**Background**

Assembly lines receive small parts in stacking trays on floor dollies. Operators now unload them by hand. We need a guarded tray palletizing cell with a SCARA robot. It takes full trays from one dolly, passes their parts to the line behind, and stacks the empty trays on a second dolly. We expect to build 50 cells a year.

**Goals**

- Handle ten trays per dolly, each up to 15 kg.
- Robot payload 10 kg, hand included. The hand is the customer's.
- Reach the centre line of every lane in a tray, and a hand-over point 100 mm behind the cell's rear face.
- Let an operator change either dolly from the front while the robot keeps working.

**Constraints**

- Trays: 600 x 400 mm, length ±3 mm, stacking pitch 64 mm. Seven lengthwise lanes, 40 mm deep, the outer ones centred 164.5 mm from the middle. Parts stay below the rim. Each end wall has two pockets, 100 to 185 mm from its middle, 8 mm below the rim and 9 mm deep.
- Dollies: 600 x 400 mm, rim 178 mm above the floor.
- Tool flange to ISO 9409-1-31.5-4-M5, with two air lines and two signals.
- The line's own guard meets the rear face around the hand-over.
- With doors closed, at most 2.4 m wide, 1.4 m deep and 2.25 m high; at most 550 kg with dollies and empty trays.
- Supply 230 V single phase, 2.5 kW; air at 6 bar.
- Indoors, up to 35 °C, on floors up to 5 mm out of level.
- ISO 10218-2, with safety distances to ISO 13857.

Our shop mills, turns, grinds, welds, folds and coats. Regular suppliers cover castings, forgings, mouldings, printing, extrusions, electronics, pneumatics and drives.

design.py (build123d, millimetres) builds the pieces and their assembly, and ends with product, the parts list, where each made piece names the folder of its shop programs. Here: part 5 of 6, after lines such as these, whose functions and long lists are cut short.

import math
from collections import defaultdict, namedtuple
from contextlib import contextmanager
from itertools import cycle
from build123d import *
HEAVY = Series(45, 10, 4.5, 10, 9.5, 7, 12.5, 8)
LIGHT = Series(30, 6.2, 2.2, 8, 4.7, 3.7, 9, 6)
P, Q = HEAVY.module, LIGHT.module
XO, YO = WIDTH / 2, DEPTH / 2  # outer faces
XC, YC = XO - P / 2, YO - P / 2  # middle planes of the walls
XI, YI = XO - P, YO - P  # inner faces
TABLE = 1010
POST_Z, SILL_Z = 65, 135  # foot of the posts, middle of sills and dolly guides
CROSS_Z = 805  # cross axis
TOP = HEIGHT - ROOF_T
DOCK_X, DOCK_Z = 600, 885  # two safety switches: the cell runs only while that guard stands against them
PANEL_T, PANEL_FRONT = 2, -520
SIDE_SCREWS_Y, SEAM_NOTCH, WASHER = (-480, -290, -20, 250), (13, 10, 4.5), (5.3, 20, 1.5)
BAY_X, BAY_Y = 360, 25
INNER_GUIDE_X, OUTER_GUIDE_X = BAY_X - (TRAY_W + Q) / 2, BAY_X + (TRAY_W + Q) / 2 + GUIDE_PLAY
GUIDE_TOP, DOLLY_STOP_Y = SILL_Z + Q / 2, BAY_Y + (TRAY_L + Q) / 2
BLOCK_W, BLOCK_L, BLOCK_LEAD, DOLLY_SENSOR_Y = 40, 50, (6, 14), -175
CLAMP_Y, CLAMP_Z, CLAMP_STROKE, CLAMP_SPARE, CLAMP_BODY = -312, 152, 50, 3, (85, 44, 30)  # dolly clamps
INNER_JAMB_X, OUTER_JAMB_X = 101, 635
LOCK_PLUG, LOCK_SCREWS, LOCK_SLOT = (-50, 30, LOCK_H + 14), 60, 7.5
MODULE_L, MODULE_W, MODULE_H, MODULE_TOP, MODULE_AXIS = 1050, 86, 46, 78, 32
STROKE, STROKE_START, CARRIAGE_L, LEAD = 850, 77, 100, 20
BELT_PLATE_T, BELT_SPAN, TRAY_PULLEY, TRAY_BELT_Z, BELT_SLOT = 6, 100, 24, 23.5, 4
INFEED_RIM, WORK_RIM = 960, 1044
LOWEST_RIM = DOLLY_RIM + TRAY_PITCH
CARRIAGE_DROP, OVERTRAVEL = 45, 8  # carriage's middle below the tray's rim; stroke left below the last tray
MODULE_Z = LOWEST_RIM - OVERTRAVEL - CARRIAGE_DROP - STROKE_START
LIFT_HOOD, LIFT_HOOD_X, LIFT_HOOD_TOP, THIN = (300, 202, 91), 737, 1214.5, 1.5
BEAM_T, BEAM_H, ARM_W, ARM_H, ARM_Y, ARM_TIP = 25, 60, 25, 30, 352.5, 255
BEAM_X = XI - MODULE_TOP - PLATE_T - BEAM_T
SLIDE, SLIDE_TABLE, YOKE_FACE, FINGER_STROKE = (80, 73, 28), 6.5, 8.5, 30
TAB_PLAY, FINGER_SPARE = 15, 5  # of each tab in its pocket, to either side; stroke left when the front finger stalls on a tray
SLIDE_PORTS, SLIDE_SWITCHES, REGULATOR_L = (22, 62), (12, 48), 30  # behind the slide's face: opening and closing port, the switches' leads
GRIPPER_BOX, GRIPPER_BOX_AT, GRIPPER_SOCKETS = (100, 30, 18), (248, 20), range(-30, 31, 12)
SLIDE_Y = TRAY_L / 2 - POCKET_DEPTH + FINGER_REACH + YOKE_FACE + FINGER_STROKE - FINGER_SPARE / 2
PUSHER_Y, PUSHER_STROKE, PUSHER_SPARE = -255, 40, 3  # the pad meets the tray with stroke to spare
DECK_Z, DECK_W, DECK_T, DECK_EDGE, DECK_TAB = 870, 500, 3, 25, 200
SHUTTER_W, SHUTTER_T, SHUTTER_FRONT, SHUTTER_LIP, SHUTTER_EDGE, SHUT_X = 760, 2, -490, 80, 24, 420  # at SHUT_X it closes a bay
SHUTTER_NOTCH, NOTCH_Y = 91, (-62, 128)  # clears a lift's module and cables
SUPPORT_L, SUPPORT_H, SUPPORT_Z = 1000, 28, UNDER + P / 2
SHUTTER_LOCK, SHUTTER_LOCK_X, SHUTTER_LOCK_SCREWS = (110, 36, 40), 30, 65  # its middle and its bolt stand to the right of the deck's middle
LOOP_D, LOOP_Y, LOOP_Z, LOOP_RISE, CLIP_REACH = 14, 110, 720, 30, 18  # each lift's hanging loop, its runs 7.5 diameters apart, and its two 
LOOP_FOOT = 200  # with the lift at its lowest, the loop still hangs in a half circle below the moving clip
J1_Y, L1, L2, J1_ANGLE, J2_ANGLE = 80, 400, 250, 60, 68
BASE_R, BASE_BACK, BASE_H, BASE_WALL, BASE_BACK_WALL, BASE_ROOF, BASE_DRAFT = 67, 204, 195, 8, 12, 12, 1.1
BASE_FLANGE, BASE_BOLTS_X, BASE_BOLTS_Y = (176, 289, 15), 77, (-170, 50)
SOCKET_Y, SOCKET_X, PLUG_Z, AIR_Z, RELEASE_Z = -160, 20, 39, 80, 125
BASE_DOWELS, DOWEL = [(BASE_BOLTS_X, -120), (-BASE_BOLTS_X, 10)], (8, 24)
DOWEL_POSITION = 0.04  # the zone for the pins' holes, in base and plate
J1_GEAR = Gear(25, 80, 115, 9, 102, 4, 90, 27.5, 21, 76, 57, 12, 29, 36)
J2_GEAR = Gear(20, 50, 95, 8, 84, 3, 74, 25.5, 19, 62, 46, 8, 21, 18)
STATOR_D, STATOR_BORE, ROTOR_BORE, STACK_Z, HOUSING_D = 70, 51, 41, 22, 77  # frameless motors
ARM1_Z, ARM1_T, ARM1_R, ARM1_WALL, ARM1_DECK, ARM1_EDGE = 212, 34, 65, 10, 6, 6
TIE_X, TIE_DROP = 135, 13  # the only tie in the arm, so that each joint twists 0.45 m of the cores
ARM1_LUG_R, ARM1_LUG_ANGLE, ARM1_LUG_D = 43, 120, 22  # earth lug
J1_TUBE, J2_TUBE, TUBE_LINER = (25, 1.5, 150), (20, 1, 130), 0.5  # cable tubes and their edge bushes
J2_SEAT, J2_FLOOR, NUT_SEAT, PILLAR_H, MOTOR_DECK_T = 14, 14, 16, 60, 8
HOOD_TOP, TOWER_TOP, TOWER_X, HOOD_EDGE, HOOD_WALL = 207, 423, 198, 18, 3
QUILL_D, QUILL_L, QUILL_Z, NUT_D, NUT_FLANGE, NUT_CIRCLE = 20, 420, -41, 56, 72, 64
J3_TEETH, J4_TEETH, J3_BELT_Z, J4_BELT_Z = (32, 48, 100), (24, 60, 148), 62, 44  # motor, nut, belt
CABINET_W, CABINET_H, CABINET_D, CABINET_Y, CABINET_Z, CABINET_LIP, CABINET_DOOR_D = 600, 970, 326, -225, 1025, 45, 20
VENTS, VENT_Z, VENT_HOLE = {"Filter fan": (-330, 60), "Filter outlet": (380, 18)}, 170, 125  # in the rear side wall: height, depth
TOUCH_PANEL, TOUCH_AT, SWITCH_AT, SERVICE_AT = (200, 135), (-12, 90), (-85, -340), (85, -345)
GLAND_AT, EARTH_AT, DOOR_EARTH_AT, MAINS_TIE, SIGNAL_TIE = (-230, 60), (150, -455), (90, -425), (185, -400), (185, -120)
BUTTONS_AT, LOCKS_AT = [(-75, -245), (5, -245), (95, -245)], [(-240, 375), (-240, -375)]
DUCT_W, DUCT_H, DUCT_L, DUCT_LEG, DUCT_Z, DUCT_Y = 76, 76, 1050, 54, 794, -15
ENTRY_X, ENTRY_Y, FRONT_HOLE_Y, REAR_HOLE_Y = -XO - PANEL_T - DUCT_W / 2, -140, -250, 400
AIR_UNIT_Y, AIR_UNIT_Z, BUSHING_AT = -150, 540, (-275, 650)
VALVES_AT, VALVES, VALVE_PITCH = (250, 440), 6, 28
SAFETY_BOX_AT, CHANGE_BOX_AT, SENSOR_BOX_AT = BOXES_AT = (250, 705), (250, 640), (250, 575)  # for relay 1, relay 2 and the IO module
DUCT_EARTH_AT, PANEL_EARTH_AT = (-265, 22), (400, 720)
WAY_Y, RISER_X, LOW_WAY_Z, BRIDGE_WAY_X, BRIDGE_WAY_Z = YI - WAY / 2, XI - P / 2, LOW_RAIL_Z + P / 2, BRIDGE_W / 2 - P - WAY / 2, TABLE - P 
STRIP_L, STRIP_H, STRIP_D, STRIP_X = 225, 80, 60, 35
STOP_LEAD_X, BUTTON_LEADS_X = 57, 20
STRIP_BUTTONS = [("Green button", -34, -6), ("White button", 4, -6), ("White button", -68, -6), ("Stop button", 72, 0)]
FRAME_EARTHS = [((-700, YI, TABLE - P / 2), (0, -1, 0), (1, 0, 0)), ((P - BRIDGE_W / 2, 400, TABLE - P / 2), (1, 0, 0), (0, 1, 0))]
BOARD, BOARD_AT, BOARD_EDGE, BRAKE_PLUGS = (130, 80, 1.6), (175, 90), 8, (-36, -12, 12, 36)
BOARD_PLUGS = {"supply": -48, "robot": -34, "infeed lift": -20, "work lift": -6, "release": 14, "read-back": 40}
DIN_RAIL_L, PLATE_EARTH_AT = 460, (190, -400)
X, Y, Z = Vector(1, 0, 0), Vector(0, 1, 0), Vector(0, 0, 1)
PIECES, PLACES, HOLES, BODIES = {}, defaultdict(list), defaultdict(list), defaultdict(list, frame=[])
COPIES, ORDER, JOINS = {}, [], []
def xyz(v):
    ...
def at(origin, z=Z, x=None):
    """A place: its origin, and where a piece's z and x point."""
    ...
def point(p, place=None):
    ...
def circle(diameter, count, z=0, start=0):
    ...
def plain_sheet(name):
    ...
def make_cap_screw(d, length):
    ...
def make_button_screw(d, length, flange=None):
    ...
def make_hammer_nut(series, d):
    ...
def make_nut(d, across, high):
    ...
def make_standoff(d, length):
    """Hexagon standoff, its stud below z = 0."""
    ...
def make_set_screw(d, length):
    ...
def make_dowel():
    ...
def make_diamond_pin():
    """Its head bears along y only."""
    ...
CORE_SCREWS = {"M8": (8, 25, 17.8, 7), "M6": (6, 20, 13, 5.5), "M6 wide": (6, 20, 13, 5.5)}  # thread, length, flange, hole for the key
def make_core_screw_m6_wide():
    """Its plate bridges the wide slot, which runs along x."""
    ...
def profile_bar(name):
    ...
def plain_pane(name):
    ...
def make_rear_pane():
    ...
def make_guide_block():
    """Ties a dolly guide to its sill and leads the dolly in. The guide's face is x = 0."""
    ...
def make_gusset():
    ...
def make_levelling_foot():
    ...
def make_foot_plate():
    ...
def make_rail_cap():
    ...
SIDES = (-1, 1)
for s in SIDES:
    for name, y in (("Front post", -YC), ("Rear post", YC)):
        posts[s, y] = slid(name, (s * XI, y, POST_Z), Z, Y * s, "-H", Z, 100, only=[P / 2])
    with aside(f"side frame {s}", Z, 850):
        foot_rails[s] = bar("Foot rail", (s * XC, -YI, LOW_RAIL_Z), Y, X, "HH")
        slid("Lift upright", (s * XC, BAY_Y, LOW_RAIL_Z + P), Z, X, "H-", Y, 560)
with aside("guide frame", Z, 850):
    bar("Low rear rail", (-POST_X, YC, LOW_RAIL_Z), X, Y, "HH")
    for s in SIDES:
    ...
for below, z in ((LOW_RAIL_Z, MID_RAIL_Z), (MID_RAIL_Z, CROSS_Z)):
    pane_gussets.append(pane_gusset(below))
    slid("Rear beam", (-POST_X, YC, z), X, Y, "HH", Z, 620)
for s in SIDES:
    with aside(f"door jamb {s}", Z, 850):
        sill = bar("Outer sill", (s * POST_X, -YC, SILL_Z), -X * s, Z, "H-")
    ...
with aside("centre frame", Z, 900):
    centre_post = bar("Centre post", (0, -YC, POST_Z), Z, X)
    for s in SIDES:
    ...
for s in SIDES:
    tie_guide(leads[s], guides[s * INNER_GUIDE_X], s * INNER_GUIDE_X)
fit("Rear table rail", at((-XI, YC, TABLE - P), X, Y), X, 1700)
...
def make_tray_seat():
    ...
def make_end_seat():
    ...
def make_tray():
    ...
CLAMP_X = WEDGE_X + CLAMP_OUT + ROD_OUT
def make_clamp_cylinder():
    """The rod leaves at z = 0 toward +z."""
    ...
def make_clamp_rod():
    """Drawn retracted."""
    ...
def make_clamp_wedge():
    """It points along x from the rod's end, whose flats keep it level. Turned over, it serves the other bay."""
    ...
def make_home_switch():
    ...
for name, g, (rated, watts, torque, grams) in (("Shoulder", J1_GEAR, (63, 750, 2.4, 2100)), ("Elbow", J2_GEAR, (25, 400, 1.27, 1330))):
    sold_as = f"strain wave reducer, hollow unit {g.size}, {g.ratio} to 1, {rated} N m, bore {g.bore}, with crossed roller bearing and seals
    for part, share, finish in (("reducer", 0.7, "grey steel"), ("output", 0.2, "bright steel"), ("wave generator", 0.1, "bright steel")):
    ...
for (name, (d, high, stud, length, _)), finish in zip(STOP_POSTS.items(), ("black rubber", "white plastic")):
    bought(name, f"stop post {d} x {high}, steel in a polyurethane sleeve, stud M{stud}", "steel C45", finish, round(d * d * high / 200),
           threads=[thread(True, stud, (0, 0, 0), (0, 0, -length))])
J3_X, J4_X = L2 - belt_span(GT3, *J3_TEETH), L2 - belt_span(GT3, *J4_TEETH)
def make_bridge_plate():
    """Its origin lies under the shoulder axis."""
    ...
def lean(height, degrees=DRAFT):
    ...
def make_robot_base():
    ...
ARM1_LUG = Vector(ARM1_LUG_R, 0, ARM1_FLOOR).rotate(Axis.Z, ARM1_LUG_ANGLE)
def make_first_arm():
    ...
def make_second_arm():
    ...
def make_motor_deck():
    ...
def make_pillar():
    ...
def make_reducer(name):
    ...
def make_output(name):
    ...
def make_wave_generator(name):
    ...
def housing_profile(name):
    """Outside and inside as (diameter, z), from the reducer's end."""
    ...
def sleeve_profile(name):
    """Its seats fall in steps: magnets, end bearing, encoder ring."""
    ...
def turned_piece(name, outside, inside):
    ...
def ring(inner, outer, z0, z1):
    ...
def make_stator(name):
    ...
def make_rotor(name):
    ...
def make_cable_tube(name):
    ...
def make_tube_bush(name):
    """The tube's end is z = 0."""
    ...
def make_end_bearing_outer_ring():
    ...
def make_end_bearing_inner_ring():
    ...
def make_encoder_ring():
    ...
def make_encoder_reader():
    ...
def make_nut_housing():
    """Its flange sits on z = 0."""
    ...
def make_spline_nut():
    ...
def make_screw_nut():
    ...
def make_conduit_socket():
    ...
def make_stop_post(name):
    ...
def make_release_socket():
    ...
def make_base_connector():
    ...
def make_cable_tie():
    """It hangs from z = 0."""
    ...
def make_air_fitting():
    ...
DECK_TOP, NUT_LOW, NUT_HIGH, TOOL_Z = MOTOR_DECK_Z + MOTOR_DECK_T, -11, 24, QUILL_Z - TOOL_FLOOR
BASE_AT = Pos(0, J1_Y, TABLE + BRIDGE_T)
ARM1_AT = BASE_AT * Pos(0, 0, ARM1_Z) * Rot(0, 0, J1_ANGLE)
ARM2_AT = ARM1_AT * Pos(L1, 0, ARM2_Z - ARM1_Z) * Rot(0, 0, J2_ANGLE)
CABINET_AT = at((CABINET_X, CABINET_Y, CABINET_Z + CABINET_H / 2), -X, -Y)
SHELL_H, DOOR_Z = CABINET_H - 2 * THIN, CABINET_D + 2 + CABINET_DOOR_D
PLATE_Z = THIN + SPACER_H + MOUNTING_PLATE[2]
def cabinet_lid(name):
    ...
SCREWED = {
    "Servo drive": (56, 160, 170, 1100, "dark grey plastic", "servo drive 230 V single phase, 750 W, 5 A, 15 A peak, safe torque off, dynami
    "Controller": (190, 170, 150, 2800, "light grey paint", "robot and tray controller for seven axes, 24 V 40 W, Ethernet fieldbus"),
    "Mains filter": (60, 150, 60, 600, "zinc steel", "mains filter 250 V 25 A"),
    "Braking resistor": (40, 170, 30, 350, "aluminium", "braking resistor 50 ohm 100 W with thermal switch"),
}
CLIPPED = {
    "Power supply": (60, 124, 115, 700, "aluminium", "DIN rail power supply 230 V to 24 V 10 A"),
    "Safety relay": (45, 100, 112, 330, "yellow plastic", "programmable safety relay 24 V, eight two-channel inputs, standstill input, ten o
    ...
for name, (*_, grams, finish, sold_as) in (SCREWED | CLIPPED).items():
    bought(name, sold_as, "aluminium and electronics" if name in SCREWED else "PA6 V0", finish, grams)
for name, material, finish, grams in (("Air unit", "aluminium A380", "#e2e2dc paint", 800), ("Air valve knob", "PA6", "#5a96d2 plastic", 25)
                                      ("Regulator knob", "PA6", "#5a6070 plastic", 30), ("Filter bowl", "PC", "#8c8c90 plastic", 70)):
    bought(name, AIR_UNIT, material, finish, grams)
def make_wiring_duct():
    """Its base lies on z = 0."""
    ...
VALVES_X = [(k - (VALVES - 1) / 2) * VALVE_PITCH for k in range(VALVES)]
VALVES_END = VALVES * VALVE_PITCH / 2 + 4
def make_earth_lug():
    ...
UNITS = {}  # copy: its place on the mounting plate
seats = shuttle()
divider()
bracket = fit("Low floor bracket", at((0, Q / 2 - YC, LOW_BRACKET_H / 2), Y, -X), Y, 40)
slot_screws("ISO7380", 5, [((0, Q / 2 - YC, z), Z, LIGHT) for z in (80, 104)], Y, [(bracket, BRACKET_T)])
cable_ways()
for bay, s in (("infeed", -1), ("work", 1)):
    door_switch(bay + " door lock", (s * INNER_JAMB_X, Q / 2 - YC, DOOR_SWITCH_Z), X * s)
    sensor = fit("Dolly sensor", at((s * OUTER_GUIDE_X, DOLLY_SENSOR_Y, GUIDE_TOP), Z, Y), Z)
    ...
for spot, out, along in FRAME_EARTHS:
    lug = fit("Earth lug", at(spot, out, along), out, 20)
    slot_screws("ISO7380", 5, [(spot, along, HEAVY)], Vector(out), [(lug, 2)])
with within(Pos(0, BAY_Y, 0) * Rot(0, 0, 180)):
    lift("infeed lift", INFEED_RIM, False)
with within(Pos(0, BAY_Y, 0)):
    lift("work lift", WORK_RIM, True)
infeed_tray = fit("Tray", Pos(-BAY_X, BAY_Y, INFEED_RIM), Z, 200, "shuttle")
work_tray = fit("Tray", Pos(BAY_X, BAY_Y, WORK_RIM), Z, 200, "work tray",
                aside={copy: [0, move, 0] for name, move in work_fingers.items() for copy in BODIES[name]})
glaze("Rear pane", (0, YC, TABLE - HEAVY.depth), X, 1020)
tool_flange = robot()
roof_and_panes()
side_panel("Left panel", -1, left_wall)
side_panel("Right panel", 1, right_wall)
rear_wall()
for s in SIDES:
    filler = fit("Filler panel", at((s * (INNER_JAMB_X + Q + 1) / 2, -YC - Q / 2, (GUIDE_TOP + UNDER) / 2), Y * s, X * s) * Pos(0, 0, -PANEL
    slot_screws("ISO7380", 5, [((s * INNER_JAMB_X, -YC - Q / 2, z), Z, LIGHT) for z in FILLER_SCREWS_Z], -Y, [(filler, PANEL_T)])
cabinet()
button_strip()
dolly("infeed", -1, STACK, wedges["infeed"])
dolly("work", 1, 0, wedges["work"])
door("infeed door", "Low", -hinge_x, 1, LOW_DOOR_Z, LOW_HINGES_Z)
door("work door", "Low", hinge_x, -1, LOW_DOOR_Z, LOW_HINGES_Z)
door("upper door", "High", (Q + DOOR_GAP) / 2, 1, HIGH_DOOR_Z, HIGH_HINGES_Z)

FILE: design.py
# ======================================================================================================================
# Cables and air tubes
# ======================================================================================================================
# Supply rails
#   230 V, 25 A: mains cable 3 x 4 mm2 > gland > mains terminals > main switch > breaker C25 with residual-current trip > filter > two
#                contactors in series > seven drives, in single cores of 4 mm2. All motors at their rating (2450 W) draw 20 A.
#   230 V, 4 A:  breaker C25 > control breaker C4 > power supply. The contactors do not cut it.
#   325 V DC:    one link joins all drives, and the braking resistor takes what it cannot store (200 J at a stop of the arm)
#   24 V, 10 A:  power supply > fuse module, 2 A a channel > controller 1.7 A; the drives' logic 1.8 A; touch panel and IO module with
#                valves, lamps and sensors 1.6 A; safety relays with the contactors' coils 0.9 A; six locks 1.3 A; brake board 1.3 A; fan 0.2 A
#   5 V:         each drive's logic feeds its encoder, also during a stop
#   3.6 V:       encoder battery > drives > encoders, which count their turns while the cell is switched off
#   Earth:       the mains cable's earth core > its terminal > earth bar, unswitched. From the bar, in 4 mm2 like the phases: filter, power
#                supply, each drive, terminal row, mounting plate; studs of cabinet, door, left panel, duct and duct lid; lugs of frame
#                and bridge. The base's connectors, the first arm and each motor are earthed through their own cables.
#   Air, 6 bar:  air unit > valve terminal > infeed fingers, work fingers (each front one closes on 2 bar), centring cylinder (3 bar),
#                two dolly clamps, the hand
# Drives 1 to 7 (5 A, 15 A peak) feed shoulder 4.4 A, elbow 2.6 A, quill 1.6 A, wrist 0.9 A, infeed lift 2.6 A, work lift 2.6 A and
# shuttle 1.6 A. A fieldbus runs from the controller through all drives to the IO module and both safety relays.
# The tray axes have a hybrid cable each, with motor, encoder and brake. The robot is unplugged at its base: the left connector
# carries shoulder and elbow, the right one quill, wrist and the hand's signals. Inside it the lines are bundles of loose PTFE
# cores, whose contacts are crimped after threading. The hand's air and signals go down the quill to the coupler in the flange.
# The brake board's four outputs open the brakes of quill, wrist and both lifts; a clamp diode lets each fall in 0.02 s. Each coil is
#   cut on both sides: its plus by a safety relay's contact (relay 1 for the robot's two, relay 2 with one for each lift), its minus by a
#   transistor that its drive switches. The IO module reads each coil's minus back, and at every stop the controller tries both.
# Relay 1, a stop of category 1, reads the stop button, the upper door's two locks and the two dock switches through the upper sensor
#   box (5 of 8 inputs). The drives brake all axes at peak torque (0.42 s for the stretched arm with 10 kg). After 0.6 s it drops the
#   robot's torque-off inputs and brakes, the contactors and the dump valve, and relay 2 with them. Without mains, the drives' dynamic
#   brakes short the windings. The doors' locks are shut without power, and are opened only after that delay and at standstill.
# Relay 2, change of a dolly, reads the two low doors' locks and the two shutter locks through the middle sensor box (4 of 8 inputs).
#   Once the shutter closes a bay, it shoots that bolt. When the bolt is in, it takes the torque off the shuttle and both lifts, drops
#   both lifts' brakes, and opens the lock of that door alone. The robot works on. The bolt stays where it is without power, and is drawn
#   only after the door is locked again; a low door that is open without it trips relay 1.
# The lower sensor box takes to the IO module (26 of 32 inputs, 10 of 16 outputs): each gripper's box with the four switches of its finger
#   slides and its stack sensor, the dolly sensors, the home switches, and contact and lamp of the strip's start button and two dolly
#   buttons. The cabinet door's operators and the brakes' read-back come to it directly, the hand's two signals by the terminal row.
# A lift moves only while both its fingers report shut or both open, and goes down to a stack only while that dolly's home switch is made.
#   The shuttle moves only while the fingers at its level report open. The robot picks from a tray only while fingers hold it.
# The fan carries about 400 W out of the cabinet at 12 K above the room.
CABLES = []
EARTH_D = 4.5  # 4 mm2
BLACK, POWER, SIGNAL, AIR, WIRING, EARTH = "black rubber", "#74787c plastic", "#8c9094 plastic", "#b8b8b8 plastic", "#606468 plastic", "#9acd32 plastic"


def on(body, *points, place=Location()):
    return [(body, point(p, place)) for p in points]


def cable(d, finish, route, hanging=0):
    """Runs through the corners of route, each rounded to three diameters or a little more. The last corners, if hanging, take all their room."""
    points = [p for _, p in route]
    heads = [(b - a).normalized() for a, b in zip(points, points[1:])]
    through = [[route[0][0], xyz(points[0]), xyz(heads[0])]]
    for k in range(1, len(points) - 1):
        radius = 3.3 * d if k < len(points) - 1 - hanging else math.inf
        back = min(radius * math.tan(math.radians(heads[k - 1].get_angle(heads[k])) / 2) + 1,
                   0.49 * (points[k] - points[k - 1]).length, 0.49 * (points[k + 1] - points[k]).length)
        through += [[route[k][0], xyz(points[k] - heads[k - 1] * back), xyz(heads[k - 1])], [route[k][0], xyz(points[k] + heads[k] * back), xyz(heads[k])]]
    CABLES.append({"d": d, "finish": finish, "through": through + [[route[-1][0], xyz(points[-1]), xyz(heads[-1])]]})


def beside(route, radius, angle):
    """A strand of a bundle that follows route."""
    points = [p for _, p in route]
    heads = [(b - a).normalized() for a, b in zip(points, points[1:])]
    off, strand = Plane((0, 0, 0), z_dir=heads[0]).x_dir.rotate(Axis((0, 0, 0), heads[0]), angle) * radius, []
    for (body, p), before, after in zip(route, heads[:1] + heads, heads + heads[-1:]):
        mitre = (before + after).normalized()
        shift = off - before * off.dot(mitre) / before.dot(mitre)
        strand.append((body, p + shift))
        off = shift - after * shift.dot(after)
    return strand


def fixed(*points):
    return on("frame", *points)


def ending(route, x):
    """The route with its last corner moved to that x."""
    return route[:-1] + fixed((x, route[-1][1].Y, route[-1][1].Z))


# ---- In the cabinet
def in_cabinet(*points):
    return on("frame", *points, place=CABINET_AT * Pos(0, 0, PLATE_Z))


def socket_of(copy, end=-1, across=0):
    """The lower or upper socket on a unit's face."""
    name, (u, v) = COPIES[copy][0], UNITS[copy]
    _, h, deep = (SCREWED | CLIPPED)[name][:3]
    return Vector(u + across, v + end * (h / 2 - 8), deep + 8) if name in SCREWED else Vector(u + across, v + end * 15, deep)


def rise(d, start):
    """From a socket to the level at which cables of that size cross the units."""
    return in_cabinet(start, (start.X, start.Y, 178 + 7 * d))


def link(d, a, b, finish=WIRING):
    cable(d, finish, rise(d, a) + rise(d, b)[::-1])


def over_hinge(tie, across, deep=0):
    """From the cabinet to its door, and through a tie there."""
    u, v, w = tie[0], tie[1] + across, DOOR_Z - THIN - TIE_DROP + deep
    return in_cabinet((u + 50, v + 80, 200)) + on("cabinet door", (u + 50, v, w), (u - 50, v, w), place=CABINET_AT)


def door_point(u, v, deep):
    return on("cabinet door", (u, v, DOOR_Z - deep - 85), (u, v, DOOR_Z - deep), place=CABINET_AT)


drives = [f"Servo drive-{k}" for k in range(1, 8)]
relays, fuses, terminals = ("Safety relay-1", "Safety relay-2"), "Fuse module-1", "Terminal row-1"
for a, b in (("Circuit breaker-1", "Mains filter-1"), ("Mains filter-1", "Contactor-1"), ("Contactor-1", "Contactor-2"), ("Contactor-2", drives[0])):
    link(9, socket_of(a, -1 if "Contactor" in a else 1), socket_of(b, -1 if "filter" in b else 1))
for a, b in zip(drives, drives[1:]):
    link(9, socket_of(a, 1), socket_of(b, 1))  # mains and DC link
    link(4, socket_of(a, -1, 6), socket_of(b, -1, -6))  # fieldbus, logic supply and encoder battery
for a, b in [("Circuit breaker-1", "Control breaker-1"), ("Control breaker-1", "Power supply-1"), ("Power supply-1", fuses),
             *((fuses, b) for b in ("Controller-1", drives[6], "IO module-1", *relays, terminals)), ("Encoder battery-1", drives[6]),
             ("Braking resistor-1", drives[0]), ("Controller-1", drives[0]), (drives[6], "IO module-1"), *(("IO module-1", relay) for relay in relays),
             relays, (relays[0], "Contactor-1"), (relays[0], "Contactor-2"),
             *((relays[k > 3], drive) for k, drive in enumerate(drives))]:  # the last seven are the torque-off inputs
    link(4, socket_of(a, 1), socket_of(b))
board_in, board_out = (Vector(BOARD_AT[0], BOARD_AT[1] + s * (BOARD[1] / 2 - BOARD_EDGE), 18 + BOARD[2]) for s in SIDES)
for unit, across, plug_name in ((fuses, 8, "supply"), (relays[0], 12, "robot"), (relays[1], -12, "infeed lift"), (relays[1], 12, "work lift"), ("IO module-1", 30, "read-back")):
    link(4, socket_of(unit, 1, across), board_in + X * BOARD_PLUGS[plug_name])
for k, drive in enumerate(drives[2:6]):  # a brake's signal, and its coil's pair in the motor's cable
    link(3, socket_of(drive, 1), board_in + X * (BOARD_PLUGS["release"] + 4 * k - 4))
    link(3, board_out + X * BRAKE_PLUGS[k], socket_of(drive))
for k, drive in enumerate(drives[:4]):  # the robot's motors and encoders
    link(6, socket_of(drive), socket_of(terminals, 1, 20 * k - 70))
link(4, socket_of("IO module-1", -1, 30), socket_of(terminals, 1, 30))  # the hand's two signals
fan = Vector(VENTS["Filter fan"][1] - CABINET_W / 2, VENTS["Filter fan"][0] + VENT_HOLE / 2 - 5, VENT_Z - PLATE_Z)
cable(3, BLACK, rise(3, socket_of(fuses)) + in_cabinet(fan + X * 40, fan))
gland = on("frame", (GLAND_AT[0], -CABINET_H / 2 - 28, GLAND_AT[1]), (GLAND_AT[0], -435, GLAND_AT[1]), place=CABINET_AT)
mains_in, mains_out = socket_of("Mains terminals-1"), socket_of("Mains terminals-1", 1, -4)
cable(11, BLACK, gland + in_cabinet((GLAND_AT[0], -435, 140), (mains_in.X, mains_in.Y, 140), mains_in))
cable(9, BLACK, rise(2, mains_out) + over_hinge(MAINS_TIE, -4.5) + door_point(*SWITCH_AT, 40))
cable(9, BLACK, rise(2, socket_of("Circuit breaker-1")) + over_hinge(MAINS_TIE, 4.5) + door_point(*SWITCH_AT, 40))
cable(6, BLACK, rise(6, socket_of("Controller-1")) + over_hinge(SIGNAL_TIE, 0) + door_point(*TOUCH_AT, 44))
for where, off in zip((SERVICE_AT, *BUTTONS_AT), circle(10, 4)):
    cable(3, BLACK, rise(3, socket_of("Controller-1" if where is SERVICE_AT else "IO module-1")) + over_hinge(SIGNAL_TIE, off.X, off.Y) + door_point(*where, 40))
earth_bar = iter(socket_of("Earth bar-1", end, across) for end in (1, -1) for across in range(-24, 25, 6))
for end in (socket_of("Mains terminals-1", 1, 9), socket_of("Mains filter-1", -1, 6), socket_of("Power supply-1", -1, 20), *(socket_of(drive, -1, -7) for drive in drives),
            socket_of(terminals, -1, 80), Vector(PLATE_EARTH_AT[0] - 18, PLATE_EARTH_AT[1], 2), Vector(*EARTH_AT, THIN + 12 - PLATE_Z)):
    link(EARTH_D, next(earth_bar), end, EARTH)
cable(EARTH_D, EARTH, rise(3, next(earth_bar)) + over_hinge(MAINS_TIE, 0, -6.5) + door_point(*DOOR_EARTH_AT, THIN + 12))

# ---- From the cabinet through the duct and one of its grommets, and on in the wiring ducts; a lane is a place in their section
strands = iter([(0, 0)] + [(14.5, 40 * k) for k in range(9)] + [(7, 20 + 80 * k) for k in range(4)])
lanes = cycle([Vector(a, b) for b in (12, 7) for a in (-8, -4, 0, 4, 8)])
sockets = {where: iter([Vector(28 - XO, where[0] + y, where[1] + z) for y in range(48, -49, -24) for z in (-13, 13)]) for where in BOXES_AT}
BYPASS = fixed((-XI, REAR_HOLE_Y, DUCT_Z), (ENTRY_X, REAR_HOLE_Y, DUCT_Z), (ENTRY_X, FRONT_HOLE_Y, DUCT_Z), (-XI, FRONT_HOLE_Y, DUCT_Z))  # past the left lift


def from_cabinet(d, start, hole_y=REAR_HOLE_Y):
    trunk = fixed((ENTRY_X, ENTRY_Y, CABINET_Z + 70), (ENTRY_X, ENTRY_Y, DUCT_Z), (ENTRY_X, hole_y, DUCT_Z), (-XI, hole_y, DUCT_Z))
    return rise(d, start) + in_cabinet((start.X, -440, 178 + 7 * d)) + beside(trunk, *next(strands))


def from_box(where):
    return fixed(*[next(sockets[where])] * 2)


def from_valve(k, across=0):
    port = Vector(15 - XO, VALVES_AT[0] + VALVES_X[k] + across, VALVES_AT[1] - 55)
    return fixed(port, port - Z * 100, (0, 380, port.Z - 100))


def in_riser(route, lane, z):
    """Into the left riser, and along it to z."""
    x, y = lane.X - RISER_X, WAY_Y + lane.Y
    return ending(route, x) + fixed((x, y, route[-1][1].Z), (x, y, z))


def along_rear(route, lane, x, z=LOW_WAY_Z):
    return in_riser(route, lane, z + lane.X) + fixed((x, WAY_Y + lane.Y, z + lane.X))


def to_floor(route, lane, x):
    """Out of the low duct at x."""
    return along_rear(route, lane, x) + fixed((x, WAY_Y - 40, LOW_WAY_Z + lane.X))


def to_right_wall(route, lane, z):
    """Up the right riser, out of it at z and through the tie there."""
    x = RISER_X + lane.X
    return along_rear(route, lane, x) + fixed((x, WAY_Y + lane.Y, z), (x, 390, z), (XO - TIE_DROP, 330, z), (XO - TIE_DROP, 230, z))


def under_bridge(route, lane, y):
    x, z = BRIDGE_WAY_X + lane.Y, BRIDGE_WAY_Z + lane.X
    return along_rear(route, lane, x, SUPPORT_Z) + fixed((x, 410, z), (x, y, z))


def to_wall_unit(route, y, z, off=15):
    """From the rear grommet down to the rear end of a unit on the left panel."""
    return ending(route, 35 - XO) + fixed((35 - XO, route[-1][1].Y, z), (off - XO, y, z))


valves_end = VALVES_AT[0] + VALVES_END
for unit, (y, z) in zip((*relays, "IO module-1"), BOXES_AT):  # a trunk of 25 cores to each sensor box
    cable(8, BLACK, to_wall_unit(from_cabinet(8, socket_of(unit, -1, -14)), y + 60, z))
cable(6, BLACK, to_wall_unit(from_cabinet(6, socket_of("IO module-1", -1, 20)), valves_end, VALVES_AT[1] + 15))
AIR_HOLE = Vector(-XO, *BUSHING_AT)
cable(6, AIR, fixed((-XO - 40, AIR_UNIT_Y - 105, AIR_UNIT_Z), (-XO - 40, BUSHING_AT[0] - 30, AIR_UNIT_Z), (-XO - 72, BUSHING_AT[0] - 4, AIR_UNIT_Z + 55),
                    AIR_HOLE - X * 72 - Y * 4, AIR_HOLE + X * 28 - Y * 4) + to_wall_unit(ending(beside(BYPASS, 14.5, 0), 28 - XO)[::-1], valves_end, VALVES_AT[1] - 15))
cable(4, SIGNAL, ending(from_cabinet(4, socket_of(relays[0], -1, 6), FRONT_HOLE_Y), 30 - XO)  # the dump valve
      + fixed(AIR_HOLE + X * 30 + Y * 4, AIR_HOLE - X * 64 + Y * 4, (-XO - 64, AIR_UNIT_Y - 90, BUSHING_AT[1]), (-XO - 24, AIR_UNIT_Y - 65, BUSHING_AT[1]), (-XO - 24, AIR_UNIT_Y - 65, AIR_UNIT_Z + 68)))

# ---- Tray axes. Each lift has a sleeved loop with its air tubes and the eight-core lead of its gripper box.
LIFT_SOCKET, SHUTTLE_SOCKET = Vector(XI - MODULE_AXIS, BELT_SPAN + 34, MODULE_Z + MODULE_L - 128), Vector(STROKE_START + STROKE / 2 - MODULE_L + 74, YI - MODULE_AXIS, CROSS_Z - BELT_SPAN - 39)
LOOP_TOP = Vector(XC - CLIP_REACH, P + LOOP_D / 2 + 2.1, LOOP_Z)
cable(8, POWER, in_riser(from_cabinet(8, socket_of(drives[6])), Vector(6, 0), 600) + fixed((6 - RISER_X, 420, 600), (-680, 420, 600), (SHUTTLE_SOCKET.X, SHUTTLE_SOCKET.Y, 600), SHUTTLE_SOCKET))

for k, (name, s, rim) in enumerate((("infeed lift", -1, INFEED_RIM), ("work lift", 1, WORK_RIM))):
    side, notch = Pos(0, BAY_Y, 0) * Rot(0, 0, 90 - 90 * s), Vector(XI - 10, NOTCH_Y[1] - 11)
    if s < 0:
        motor = ending(from_cabinet(8, socket_of(drives[4]), FRONT_HOLE_Y), -notch.X)
        feed = in_riser(from_valve(k), Vector(0, -9), DUCT_Z) + fixed((-RISER_X, REAR_HOLE_Y, DUCT_Z)) + ending(BYPASS, -LOOP_TOP.X)[1:]
    else:
        motor = to_right_wall(from_cabinet(8, socket_of(drives[5])), Vector(-6, 0), DUCT_Z - 30)
        feed = to_right_wall(from_valve(k), Vector(0, -9), DUCT_Z)
    cable(8, POWER, motor + on("frame", notch + Z * motor[-1][1].Z, notch + Z * (DECK_Z + 30), LIFT_SOCKET - Z * 60, LIFT_SOCKET, place=side))
    foot = LOOP_FOOT + (rim - LOWEST_RIM + OVERTRAVEL) / 2  # the loop's foot sinks half as far as the lift; it is listed on the frame
    end = Vector(BEAM_X + BEAM_T + LOOP_D / 2 + 2.1, LOOP_Y, rim + LOOP_RISE + 6)
    cable(LOOP_D, POWER, feed + on("frame", *((LOOP_TOP.X, LOOP_TOP.Y, z) for z in (DUCT_Z, foot)), (end.X, end.Y, foot), place=side) + on(name, end, place=side), hanging=2)
    plug_in = next(sockets[SENSOR_BOX_AT])
    cable(5, BLACK, fixed(plug_in, plug_in + X * 30, feed[0][1] + X * 43, feed[0][1] - Z * 40))  # into the sleeve
    box = Vector(BEAM_X + BEAM_T + GRIPPER_BOX[2] / 2, GRIPPER_BOX_AT[0], rim + GRIPPER_BOX_AT[1])
    cable(5, BLACK, on(name, end, end + Z * 36, end + (0, 40, 36), (box.X, end.Y + 40, box.Z), box - Y * (GRIPPER_BOX[0] / 2 + 12), place=side))
    box_sockets = iter(box + (0, y, -GRIPPER_BOX[1] / 2 - 5) for y in GRIPPER_SOCKETS)

    def on_gripper(d, finish, drop, *points):
        """From the loop's end round to the underside of the beam."""
        start = [end, end + Z * 26, end + (-4, 32, 26), (end.X - 4, end.Y + 32, rim - drop)]
        cable(d, finish, on(name, *start, *((*p, rim - drop)[:3] for p in points), place=side))

    def from_gripper_box(drop, *points):
        start = next(box_sockets)
        cable(3, BLACK, on(name, start, *((*p, rim - drop)[:3] for p in ((start.X, start.Y), *points)), place=side))

    def to_slide(j, x, lane, behind, drop, fitting=0):
        """Along beam and arm, and into the slide's side so far behind its face."""
        y, z = j * (SLIDE_Y + behind) + s * FINGER_SPARE / 2, rim - drop
        return (x, j * (ARM_Y + lane)), (BAY_X + 170, j * (ARM_Y + lane)), (BAY_X + 110, y, z), (BAY_X + SLIDE[0] / 2 + fitting, y, z)

    from_gripper_box(42, (BEAM_X - 8, 110), (BEAM_X - 8, 110, rim - 16))  # the stack sensor
    for j in SIDES:
        for x, lane, port, fitting in zip((BEAM_X + 6, BEAM_X + 14), (-3, 5), SLIDE_PORTS, (0, REGULATOR_L * (j != s))):
            on_gripper(4, AIR, 20, (x, LOOP_Y + 32 + 40 * j), *to_slide(j, x, lane, port, (ARM_H + SLIDE[2]) / 2, fitting))
        for x, lane, switch in zip((BEAM_X + 2, BEAM_X + 10), (-7, 1), SLIDE_SWITCHES):
            from_gripper_box(26, (x, box.Y + 60 * j), *to_slide(j, x, lane, switch, 36))
    for j, x in zip(SIDES, (BEAM_X - 15, BEAM_X - 65)) if s > 0 else ():  # the centring cylinder
        port = from_valve(2, 2 * j)[0][1]
        cable(4, AIR, fixed(port, port - Z * 22, feed[0][1] - Z * 50))  # into the sleeve
        on_gripper(4, AIR, 32, (BEAM_X, 0), (BEAM_X, PUSHER_Y + 60), (x, PUSHER_Y), (x, PUSHER_Y, rim - 5))

# ---- Bays, doors and button strip
for k, (bay, s) in enumerate((("infeed", -1), ("work", 1))):
    inner, outer, jamb = s * INNER_GUIDE_X, s * (OUTER_GUIDE_X + Q / 2 + TIE_DROP), Vector(s * INNER_JAMB_X, Q / 2 - YC + TIE_DROP)
    plug_in = point(LOCK_PLUG, DOOR_SWITCHES[bay + " door lock"][1])
    cable(4, BLACK, to_floor(from_box(CHANGE_BOX_AT), next(lanes), inner) + fixed(
        *((inner, y, GUIDE_TOP + TIE_DROP) for y in (380, -380)), jamb + Z * 220, jamb + Z * 590, plug_in + (0, 28, -40), plug_in + Y * 28, plug_in))
    cable(4, BLACK, to_floor(from_box(SENSOR_BOX_AT), Vector(-6, 12), s * BAY_X) + fixed((s * BAY_X, DOLLY_STOP_Y + Q / 2 - 1, GUIDE_TOP + 11)))
    along_guide = lambda route, up: to_floor(route, next(lanes), outer) + fixed(*((outer, y, SILL_Z + up) for y in (380, -60)))
    sensor = Vector(s * (OUTER_GUIDE_X + Q / 2), DOLLY_SENSOR_Y, GUIDE_TOP + 20)
    cable(4, BLACK, along_guide(from_box(SENSOR_BOX_AT), 5) + fixed(sensor + X * s * 30, sensor))
    for j, back in ((-1, 12), (1, CLAMP_BODY[0] - 12)):
        port = Vector(s * (CLAMP_X + back), CLAMP_Y + CLAMP_BODY[1] / 2, CLAMP_Z + CLAMP_BODY[2] / 2)
        cable(4, AIR, along_guide(from_valve(3 + k, 2 * j), 2.5 * (j - 1)) + fixed(port + Y * 50, port))
    lane, dock = next(lanes), Vector(s * DOCK_X, YO + PANEL_T - 14, DOCK_Z)
    x, y = s * RISER_X + lane.X, WAY_Y + lane.Y
    riser = in_riser(from_box(SAFETY_BOX_AT), lane, DOCK_Z) if s < 0 else along_rear(from_box(SAFETY_BOX_AT), lane, x) + fixed((x, y, DOCK_Z))
    cable(4, BLACK, riser + fixed((x, WAY_Y - 35, DOCK_Z), (dock.X, WAY_Y - 35, DOCK_Z), dock))
    rail = Vector(0, TIE_DROP - YI, BRIDGE_WAY_Z + 5)
    cable(4, BLACK, under_bridge(from_box(CHANGE_BOX_AT), next(lanes), -370) + fixed(
        *((s * x, -455, TABLE - P - 7) for x in (45, 135)), rail + X * s * 200, rail + X * (s * (SHUT_X - SHUTTER_LOCK[0] / 2) + SHUTTER_LOCK_X)))
groove, plug_in = Q / 2 - YC - LIGHT.depth / 2, point(LOCK_PLUG, DOOR_SWITCHES["upper door lock"][1])  # this lead lies in the slots of post and roof bar
cable(4, BLACK, under_bridge(from_box(SAFETY_BOX_AT), next(lanes), -370) + fixed(
    (0, 15 - YI, BRIDGE_WAY_Z), (0, 15 - YI, TABLE + 20), (0, groove, TABLE + 70), (0, groove, TOP - 170), (0, 10 - YI, TOP - 120), (80, 10 - YI, TOP - Q / 2),
    (140, groove, TOP - Q / 2), (560, groove, TOP - Q / 2), (610, plug_in.Y + 15, TOP - Q / 2), plug_in + Y * 36, plug_in))
over, groove, plug_in = TABLE + 4.5, TABLE - 8, point(LOCK_PLUG, DOOR_SWITCHES["upper door foot lock"][1])  # and this one in the table rail's top slot
cable(4, BLACK, under_bridge(from_box(SAFETY_BOX_AT), next(lanes), -370) + fixed(
    (40, -440, BRIDGE_WAY_Z - 8), (40, 15 - YI, BRIDGE_WAY_Z - 8), (40, 15 - YI, over), (40, -YC, over), (75, -YC, over), (105, -YC, groove), (560, -YC, groove), (590, -YC, over),
    (625, -YC, over), (625, plug_in.Y + 30, over), plug_in + Y * 30, plug_in))
cable(6, BLACK, under_bridge(from_box(SAFETY_BOX_AT), Vector(0, STOP_LEAD_X - BRIDGE_WAY_X), -YO - 25) + fixed((STRIP_X + 65, -YO - 28, TABLE - STRIP_H / 2)))
for (_, x, y), off in zip(STRIP_BUTTONS[:3], circle(3.6, 3)):  # each lit button has a four-core lead for its contact and its lamp
    bush, behind = Vector(BUTTON_LEADS_X + off.X, 0, BRIDGE_WAY_Z + off.Y), 30 - YO - STRIP_D
    cable(3, BLACK, under_bridge(from_box(SENSOR_BOX_AT), Vector(3 + off.X, off.Y - 6), -370) + fixed(
        bush + Y * (40 - YI), bush + Y * behind, (STRIP_X + x, behind, TABLE - STRIP_H / 2 + y + 7)))

# ---- Robot
TIE_Z = ARM1_T - ARM1_DECK - TIE_DROP
ARM_RUN = (on("frame", (0, -60, 28), (0, 0, 28), (0, 0, 90), place=BASE_AT)
           + on("shoulder", (0, 0, 25.5), (65, 0, 19), (105, 0, TIE_Z), (L1 - 45, 0, TIE_Z), (L1, 0, 9), (L1, 0, 60), place=ARM1_AT) + on("elbow", (0, 0, 122), place=ARM2_AT))
J1_END, J2_END = BASE_H - J1_GEAR.depth - STACK_Z - J1_GEAR.stack - 17, J2_SEAT + J2_GEAR.depth + STACK_Z + J2_GEAR.stack + 17
J2_BORE = J2_TUBE[0] - 2 * (J2_TUBE[1] + TUBE_LINER)
arm_angles = iter(15 + 45 * k for k in (6, 7, 3, 1, 5, 0, 4, 2))  # the thin lines lie inside the bends


def in_base(s, *points, z=PLUG_Z, inside=16, pin=0):
    """From the inner end of a connector or an air fitting; pin is the contact's place beside the middle."""
    x = s * SOCKET_X + pin
    return on("frame", (x, inside + lean(z, BASE_DRAFT) - BASE_BACK, z), (x, -120, z), *points, place=BASE_AT)


def in_arm(d, start, *points):
    return start + beside(ARM_RUN, (J2_BORE - d) / 2 - 0.1, next(arm_angles)) + on("elbow", *points, place=ARM2_AT)


def to_hand(d, finish, start, off):
    """Past the servos, up the tower and down the quill. The coil in the tower that gives it its slack is drawn straight."""
    top, up = TOWER_TOP - HOOD_WALL - 8, Vector(L2 - 32, 18) + off
    down = Vector(L2, 0) + off
    cable(d, finish, in_arm(d, start, (0, 0, 150), *(Vector(x, 41, 150 + 2 * off.X) for x in (60, 185)), up + Z * 165, up + Z * top, down + Z * top)
          + on("quill", down + Z * (QUILL_Z + QUILL_L - 40), down + Z * (QUILL_Z + 20), place=ARM2_AT))


for s in SIDES:
    plug_in, fitting = (point((s * SOCKET_X, y - BASE_BACK, z), BASE_AT) for y, z in ((-16, PLUG_Z - 18), (-4, AIR_Z)))
    lane, below = Vector(6 * s, -10), Vector(plug_in.X, plug_in.Y, BRIDGE_WAY_Z - 4)
    cable(10, POWER, under_bridge(from_cabinet(10, socket_of(terminals, -1, 20 * s - 40)), lane, 0) + fixed(below + Y * 70, below, plug_in))
    lane, bend = Vector(4 * s, 3), fitting - Y * 44
    cable(6, AIR, under_bridge(from_valve(5, 3 * s), lane, bend.Y + 40) + fixed((bend.X, bend.Y, BRIDGE_WAY_Z + lane.X), bend, fitting))
cable(5, POWER, in_base(-1, (-30, 0, 45), (-30, 0, J1_END + 10)))
cable(4, POWER, in_arm(4, in_base(-1), (0, 0, 150), (-30, 0, 150), (-30, 0, J2_END - 10)))
for y, pin in ((-3, 8), (3, -8)):  # each encoder's supply with the battery, and its data
    cable(2, SIGNAL, in_base(-1, (31, y, 45), (31, y, J1_END - 8), pin=pin))
    cable(2, SIGNAL, in_arm(2, in_base(-1, pin=pin), (0, y, 140), (31, y, 140), (31, y, J2_END + 8)))
cable(5, POWER, in_arm(5, in_base(1), (0, 0, 160), (60, -43, 150), (J3_X - 40, -44, 135), (J3_X, -42, 135), (J3_X, -36, DECK_TOP + 88)))
cable(5, POWER, in_arm(5, in_base(1), (0, 0, 185), (40, -26, DECK_TOP + 107), (J4_X - 9, -26, DECK_TOP + 107)))
for s in SIDES:
    to_hand(4, AIR, in_base(s, z=AIR_Z, inside=8), X * 3.2 * s)
to_hand(3, BLACK, in_base(1), Y * 3.5)
cable(4, BLACK, in_base(1, (0, -120, RELEASE_Z), (0, lean(RELEASE_Z, BASE_DRAFT) - BASE_BACK, RELEASE_Z)))  # brakes of quill and wrist

# ---- Earth
lug = ARM1_LUG - X.rotate(Axis.Z, ARM1_LUG_ANGLE) * 18 + Z * 2
cable(3, EARTH, in_base(-1) + ARM_RUN[:3] + on("shoulder", (0, 0, ARM1_T - 2), (lug.X, lug.Y, ARM1_T - 2), lug, place=ARM1_AT))
frame_lug, bridge_lug = ([point((18, 0, z), at(*place)) for z in (34, 2)] for place in FRAME_EARTHS)
cable(EARTH_D, EARTH, in_riser(from_cabinet(EARTH_D, next(earth_bar)), Vector(8, -3), frame_lug[0].Z) + fixed(*frame_lug))
cable(EARTH_D, EARTH, along_rear(from_cabinet(EARTH_D, next(earth_bar)), Vector(-8, 3), -20, SUPPORT_Z) + fixed(*bridge_lug))
stud = Vector(12 - XO, *PANEL_EARTH_AT)
cable(EARTH_D, EARTH, ending(from_cabinet(EARTH_D, next(earth_bar)), stud.X + 32) + fixed(stud + X * 32, stud))
stud, lid_stud = (Vector(-XO - PANEL_T - w, DUCT_Y - DUCT_EARTH_AT[0], DUCT_Z + DUCT_EARTH_AT[1]) for w in (THIN + 12, DUCT_W - THIN - 12))
cable(EARTH_D, EARTH, from_cabinet(EARTH_D, next(earth_bar), stud.Y - 40)[:-1] + fixed(stud - X * 32, stud))
cable(EARTH_D, EARTH, fixed(stud, stud - X * 32, stud + (-32, 100, 0), lid_stud + (32, 100, -40), lid_stud + X * 32, lid_stud))


# ======================================================================================================================
# Pieces that share the features of their family
# ======================================================================================================================
def make_front_post():
    return profile_bar("Front post")


def make_rear_post():
    return profile_bar("Rear post")


def make_foot_rail():
    return profile_bar("Foot rail")


def make_lift_upright():
    return profile_bar("Lift upright")


def make_low_rear_rail():
    return profile_bar("Low rear rail")


def make_dolly_guide():
    return profile_bar("Dolly guide")


def make_dolly_stop():
    return profile_bar("Dolly stop")


def make_stop_strut():
    return profile_bar("Stop strut")


def make_rear_beam():
    return profile_bar("Rear beam")


def make_outer_sill():
    return profile_bar("Outer sill")


def make_jamb():
    return profile_bar("Jamb")


def make_narrow_pane():
    return plain_pane("Narrow pane")


def make_centre_post():
    return profile_bar("Centre post")


def make_inner_sill():
    return profile_bar("Inner sill")


def make_rear_table_rail():
    return profile_bar("Rear table rail")


def make_bridge_rail():
    return profile_bar("Bridge rail")


def make_front_table_rail():
    return profile_bar("Front table rail")


def make_upper_post():
    return profile_bar("Upper post")


def make_side_roof_bar():
    return profile_bar("Side roof bar")


def make_cabinet_upright():
    return profile_bar("Cabinet upright")


def make_left_pane():
    return plain_pane("Left pane")


def make_left_table_rail():
    return profile_bar("Left table rail")


def make_right_pane():
    return plain_pane("Right pane")


def make_right_table_rail():
    return profile_bar("Right table rail")


def make_divider():
    return plain_sheet("Divider")


def make_divider_roof():
    return plain_sheet("Divider roof")


def make_divider_stay():
    return profile_bar("Divider stay")


def make_side_apron():
    return plain_sheet("Side apron")


def make_rear_apron():
    return plain_sheet("Rear apron")


def make_clamp_bracket():
    return plain_sheet("Clamp bracket")


def make_belt_guard():
    return plain_sheet("Belt guard")


def make_shoulder_rotor_sleeve():
    return turned_piece("Shoulder rotor sleeve", *sleeve_profile("Shoulder"))


def make_shoulder_motor_housing():
    return turned_piece("Shoulder motor housing", *housing_profile("Shoulder"))


def make_shoulder_cable_tube():
    return make_cable_tube("Shoulder")


def make_elbow_rotor_sleeve():
    return turned_piece("Elbow rotor sleeve", *sleeve_profile("Elbow"))


def make_elbow_motor_housing():
    return turned_piece("Elbow motor housing", *housing_profile("Elbow"))


def make_elbow_cable_tube():
    return make_cable_tube("Elbow")


def make_front_roof_bar():
    return profile_bar("Front roof bar")


def make_rear_roof_bar():
    return profile_bar("Rear roof bar")


def make_left_panel():
    return plain_sheet("Left panel")


def make_right_panel():
    return plain_sheet("Right panel")


def make_rear_panel():
    return plain_sheet("Rear panel")


def make_filler_panel():
    return plain_sheet("Filler panel")


def make_cabinet_floor():
    return cabinet_lid("Cabinet floor")


def make_cabinet_roof():
    return cabinet_lid("Cabinet roof")


def make_mounting_plate():
    return plain_sheet("Mounting plate")


def make_low_door_stile():
    return profile_bar("Low door stile")


def make_low_door_rail():
    return profile_bar("Low door rail")


def make_low_door_pane():
    return plain_pane("Low door pane")


def make_high_door_stile():
    return profile_bar("High door stile")


def make_high_door_rail():
    return profile_bar("High door rail")


def make_high_door_pane():
    return plain_pane("High door pane")


def dowel_holes(seat, z):
    """Any robot fits any bridge plate: both hold their pins' holes to the joint face and to each other."""
    holes = [[x, y, z] for x, y in BASE_DOWELS]
    return {"datums": [[BASE_BOLTS_X, 0, seat], holes[0]], "features": [{"at": p, "d": DOWEL[0], "size": "H7", "position": DOWEL_POSITION} for p in holes]}


def copies(name, shape):
    return [place * shape for place in PLACES[name]]


if __name__ == "__main__":
    assembly = Compound(children=[
        *copies("Front post", make_front_post()),  # Front post
        *copies("Core screw M8", make_button_screw(*CORE_SCREWS["M8"][:3])),  # Core screw M8
        *copies("Rear post", make_rear_post()),  # Rear post
        *copies("Foot rail", make_foot_rail()),  # Foot rail
        *copies("Lift upright", make_lift_upright()),  # Lift upright
        *copies("Low rear rail", make_low_rear_rail()),  # Low rear rail
        *copies("Dolly guide", make_dolly_guide()),  # Dolly guide
        *copies("Core screw M6 wide", make_core_screw_m6_wide()),  # Core screw M6 wide
        *copies("Dolly stop", make_dolly_stop()),  # Dolly stop
        *copies("Stop strut", make_stop_strut()),  # Stop strut
        *copies("Core screw M6", make_button_screw(*CORE_SCREWS["M6"][:3])),  # Core screw M6
        *copies("Divider stay", make_divider_stay()),  # Divider stay
        *copies("Rear beam", make_rear_beam()),  # Rear beam
        *copies("Outer sill", make_outer_sill()),  # Outer sill
        *copies("Jamb", make_jamb()),  # Jamb
        *copies("Guide block", make_guide_block()),  # Guide block
        *copies("Cap screw M6x20", make_cap_screw(6, 20)),  # Cap screw M6x20
        *copies("Set screw M6x16", make_set_screw(6, 16)),  # Set screw M6x16
        *copies("Cap screw M6x60", make_cap_screw(6, 60)),  # Cap screw M6x60
        *copies("Narrow pane", make_narrow_pane()),  # Narrow pane
        *copies("Centre post", make_centre_post()),  # Centre post
        *copies("Inner sill", make_inner_sill()),  # Inner sill
        *copies("Gusset", make_gusset()),  # Gusset
        *copies("Hammer nut 30 M5", make_hammer_nut(LIGHT, 5)),  # Hammer nut 30 M5
        *copies("Cap screw M5x12", make_cap_screw(5, 12)),  # Cap screw M5x12
        *copies("Rear table rail", make_rear_table_rail()),  # Rear table rail
        *copies("Bridge rail", make_bridge_rail()),  # Bridge rail
        *copies("Front table rail", make_front_table_rail()),  # Front table rail
        *copies("Upper post", make_upper_post()),  # Upper post
        *copies("Hammer nut 45 M5", make_hammer_nut(HEAVY, 5)),  # Hammer nut 45 M5
        *copies("Cap screw M5x16", make_cap_screw(5, 16)),  # Cap screw M5x16
        *copies("Side roof bar", make_side_roof_bar()),  # Side roof bar
        *copies("Cabinet upright", make_cabinet_upright()),  # Cabinet upright
        *copies("Left pane", make_left_pane()),  # Left pane
        *copies("Left table rail", make_left_table_rail()),  # Left table rail
        *copies("Rail cap", make_rail_cap()),  # Rail cap
        *copies("Foot plate", make_foot_plate()),  # Foot plate
        *copies("Hammer nut 45 M6", make_hammer_nut(HEAVY, 6)),  # Hammer nut 45 M6
        *copies("Cap screw M6x25", make_cap_screw(6, 25)),  # Cap screw M6x25
        *copies("Levelling foot", make_levelling_foot()),  # Levelling foot
        *copies("Lock nut M12", make_nut(12, 18, 6)),  # Lock nut M12
        *copies("Right pane", make_right_pane()),  # Right pane
        *copies("Right table rail", make_right_table_rail()),  # Right table rail
        *copies("Module rail", make_module_rail()),  # Module rail
        *copies("Module carriage", make_module_carriage()),  # Module carriage
        *copies("Module screw", make_module_screw()),  # Module screw
        *copies("Belt plate", make_belt_plate()),  # Belt plate
        *copies("Button screw M6x16", make_button_screw(6, 16)),  # Button screw M6x16
        *copies("Parallel key 5", make_parallel_key(14)),  # Parallel key 5
        *copies("Shuttle servo", make_servo("Shuttle servo")),  # Shuttle servo
        *copies("Shuttle servo shaft", make_servo_shaft("Shuttle servo")),  # Shuttle servo shaft
        *copies("Large nut plate", make_large_nut_plate()),  # Large nut plate
        *copies("Cap screw M5x20", make_cap_screw(5, 20)),  # Cap screw M5x20
        *copies("Tray pulley", make_tray_pulley()),  # Tray pulley
        *copies("Set screw M4x8", make_set_screw(4, 8)),  # Set screw M4x8
        *copies("Tray belt", make_belt(HTD5, *TRAY_BELT)),  # Tray belt
        *copies("Cap screw M6x16", make_cap_screw(6, 16)),  # Cap screw M6x16
        *copies("Module cover", make_module_cover()),  # Module cover
        *copies("Button screw M3x6", make_button_screw(3, 6)),  # Button screw M3x6
        *copies("Standoff M5x30", make_standoff(5, 30)),  # Standoff M5x30
        *copies("Belt guard", make_belt_guard()),  # Belt guard
        *copies("Button screw M5x10", make_button_screw(5, 10)),  # Button screw M5x10
        *copies("Support rail", make_support_rail()),  # Support rail
        *copies("Support carriage", make_support_carriage()),  # Support carriage
        *copies("Shuttle deck", make_shuttle_deck()),  # Shuttle deck
        *copies("Shutter", make_shutter()),  # Shutter
        *copies("Button screw M4x10", make_button_screw(4, 10)),  # Button screw M4x10
        *copies("Nut M4", make_nut(4, 7, 3.2)),  # Nut M4
        *copies("Tray seat", make_tray_seat()),  # Tray seat
        *copies("End seat", make_end_seat()),  # End seat
        *copies("Button screw M6x12", make_button_screw(6, 12)),  # Button screw M6x12
        *copies("Shutter switch", make_shutter_switch()),  # Shutter switch
        *copies("Shutter switch bolt", make_shutter_switch_bolt()),  # Shutter switch bolt
        *copies("Button screw M5x16", make_button_screw(5, 16)),  # Button screw M5x16
        *copies("Divider", make_divider()),  # Divider
        *copies("Divider roof", make_divider_roof()),  # Divider roof
        *copies("Divider pane", make_divider_pane()),  # Divider pane
        *copies("Large washer", ring(*WASHER[:2], 0, WASHER[2])),  # Large washer
        *copies("Nut M5", make_nut(5, 8, 4.7)),  # Nut M5
        *copies("Button screw M5x20", make_button_screw(5, 20)),  # Button screw M5x20
        *copies("Low floor bracket", make_low_floor_bracket()),  # Low floor bracket
        *copies("Door switch", make_door_switch()),  # Door switch
        *copies("Door switch bolt", make_door_switch_bolt()),  # Door switch bolt
        *copies("Button screw M5x14", make_button_screw(5, 14)),  # Button screw M5x14
        *copies("Clamp bracket", make_clamp_bracket()),  # Clamp bracket
        *copies("Clamp cylinder", make_clamp_cylinder()),  # Clamp cylinder
        *copies("Clamp rod", make_clamp_rod()),  # Clamp rod
        *copies("Button screw M5x12", make_button_screw(5, 12)),  # Button screw M5x12
        *copies("Clamp wedge", make_clamp_wedge()),  # Clamp wedge
        *copies("Cap screw M8x25", make_cap_screw(8, 25)),  # Cap screw M8x25
        *copies("Home switch", make_home_switch()),  # Home switch
        *copies("Dolly sensor", make_dolly_sensor()),  # Dolly sensor
        *copies("Side apron", make_side_apron()),  # Side apron
        *copies("Rear apron", make_rear_apron()),  # Rear apron
        *copies("Wiring duct", make_wiring_duct()),  # Wiring duct
        *copies("Cable tie", make_cable_tie()),  # Cable tie
        *copies("Earth lug", make_earth_lug()),  # Earth lug
        *copies("Lift servo", make_servo("Lift servo")),  # Lift servo
        *copies("Lift servo shaft", make_servo_shaft("Lift servo")),  # Lift servo shaft
        *copies("Carriage plate", make_carriage_plate()),  # Carriage plate
        *copies("Gripper beam", make_gripper_beam()),  # Gripper beam
        *copies("Gripper arm", make_gripper_arm()),  # Gripper arm
        *copies("Cap screw M6x40", make_cap_screw(6, 40)),  # Cap screw M6x40
        *copies("Arm cap", make_arm_cap()),  # Arm cap
        *copies("Finger slide", make_finger_slide()),  # Finger slide
        *copies("Finger slide yoke", make_finger_slide_yoke()),  # Finger slide yoke
        *copies("Finger regulator", make_finger_regulator()),  # Finger regulator
        *copies("Cap screw M5x40", make_cap_screw(5, 40)),  # Cap screw M5x40
        *copies("Finger", make_finger()),  # Finger
        *copies("Loop clip", make_loop_clip()),  # Loop clip
        *copies("Notch baffle", make_notch_baffle()),  # Notch baffle
        *copies("Light sensor", make_light_sensor()),  # Light sensor
        *copies("Gripper box", make_gripper_box()),  # Gripper box
        *copies("Cap screw M4x25", make_cap_screw(4, 25)),  # Cap screw M4x25
        *copies("Standoff M5x45", make_standoff(5, 45)),  # Standoff M5x45

        *copies("Lift hood", make_lift_hood()),  # Lift hood
        *copies("Centring cylinder", make_centring_cylinder()),  # Centring cylinder
        *copies("Centring rod", make_centring_rod()),  # Centring rod
        *copies("Cap screw M5x35", make_cap_screw(5, 35)),  # Cap screw M5x35
        *copies("Tray", make_tray()),  # Tray
        *copies("Rear pane", make_rear_pane()),  # Rear pane
        *copies("Bridge plate", make_bridge_plate()),  # Bridge plate
        *copies("Dowel", make_dowel()),  # Dowel
        *copies("Diamond pin", make_diamond_pin()),  # Diamond pin
        *copies("Robot base", make_robot_base()),  # Robot base
        *copies("Conduit socket", make_conduit_socket()),  # Conduit socket
        *copies("Shoulder stop", make_stop_post("Shoulder stop")),  # Shoulder stop
        *copies("Nut M16", make_nut(16, 24, 14.8)),  # Nut M16
        *copies("Base connector", make_base_connector()),  # Base connector
        *copies("Air fitting", make_air_fitting()),  # Air fitting
        *copies("Release socket", make_release_socket()),  # Release socket
        *copies("Button screw M3x8", make_button_screw(3, 8)),  # Button screw M3x8
        *copies("Shoulder reducer", make_reducer("Shoulder")),  # Shoulder reducer
        *copies("Shoulder output", make_output("Shoulder")),  # Shoulder output
        *copies("Shoulder wave generator", make_wave_generator("Shoulder")),  # Shoulder wave generator
        *copies("Shoulder rotor sleeve", make_shoulder_rotor_sleeve()),  # Shoulder rotor sleeve
        *copies("Shoulder rotor", make_rotor("Shoulder")),  # Shoulder rotor
        *copies("End bearing outer ring", make_end_bearing_outer_ring()),  # End bearing outer ring
        *copies("End bearing inner ring", make_end_bearing_inner_ring()),  # End bearing inner ring
        *copies("Cap screw M3x10", make_cap_screw(3, 10)),  # Cap screw M3x10
        *copies("Shoulder motor housing", make_shoulder_motor_housing()),  # Shoulder motor housing
        *copies("Shoulder stator", make_stator("Shoulder")),  # Shoulder stator
        *copies("Encoder ring", make_encoder_ring()),  # Encoder ring
        *copies("Set screw M3x4", make_set_screw(3, 4)),  # Set screw M3x4
        *copies("Encoder reader", make_encoder_reader()),  # Encoder reader
        *copies("Cap screw M3x14", make_cap_screw(3, 14)),  # Cap screw M3x14
        *copies("Cap screw M3x12", make_cap_screw(3, 12)),  # Cap screw M3x12
        *copies("Cap screw M4x20", make_cap_screw(4, 20)),  # Cap screw M4x20
        *copies("First arm", make_first_arm()),  # First arm
        *copies("Cap screw M4x14", make_cap_screw(4, 14)),  # Cap screw M4x14
        *copies("Elbow stop", make_stop_post("Elbow stop")),  # Elbow stop
        *copies("Button screw M5x8", make_button_screw(5, 8)),  # Button screw M5x8
        *copies("Shoulder cable tube", make_shoulder_cable_tube()),  # Shoulder cable tube
        *copies("Shoulder tube bush", make_tube_bush("Shoulder")),  # Shoulder tube bush
        *copies("Second arm", make_second_arm()),  # Second arm
        *copies("Elbow reducer", make_reducer("Elbow")),  # Elbow reducer
        *copies("Elbow output", make_output("Elbow")),  # Elbow output
        *copies("Elbow wave generator", make_wave_generator("Elbow")),  # Elbow wave generator
        *copies("Elbow rotor sleeve", make_elbow_rotor_sleeve()),  # Elbow rotor sleeve
        *copies("Elbow rotor", make_rotor("Elbow")),  # Elbow rotor
        *copies("Elbow motor housing", make_elbow_motor_housing()),  # Elbow motor housing
        *copies("Elbow stator", make_stator("Elbow")),  # Elbow stator
        *copies("Cap screw M3x30", make_cap_screw(3, 30)),  # Cap screw M3x30
        *copies("Nut housing", make_nut_housing()),  # Nut housing
        *copies("Spline nut", make_spline_nut()),  # Spline nut
        *copies("Wrist nut pulley", pulley("Wrist nut pulley", GT3, J4_TEETH[1], QUILL_D + 2, -1)),  # Wrist nut pulley
        *copies("Pillar", make_pillar()),  # Pillar
        *copies("Motor deck", make_motor_deck()),  # Motor deck
        *copies("Screw nut", make_screw_nut()),  # Screw nut
        *copies("Quill nut pulley", pulley("Quill nut pulley", GT3, J3_TEETH[1], QUILL_D + 2, 1)),  # Quill nut pulley
        *copies("Quill servo", make_servo("Quill servo")),  # Quill servo
        *copies("Quill servo shaft", make_servo_shaft("Quill servo")),  # Quill servo shaft
        *copies("Quill motor pulley", pulley("Quill motor pulley", GT3, J3_TEETH[0], SERVOS["Quill servo"][4])),  # Quill motor pulley
        *copies("Set screw M4x5", make_set_screw(4, 5)),  # Set screw M4x5
        *copies("Wrist servo", make_servo("Wrist servo")),  # Wrist servo
        *copies("Wrist servo shaft", make_servo_shaft("Wrist servo")),  # Wrist servo shaft
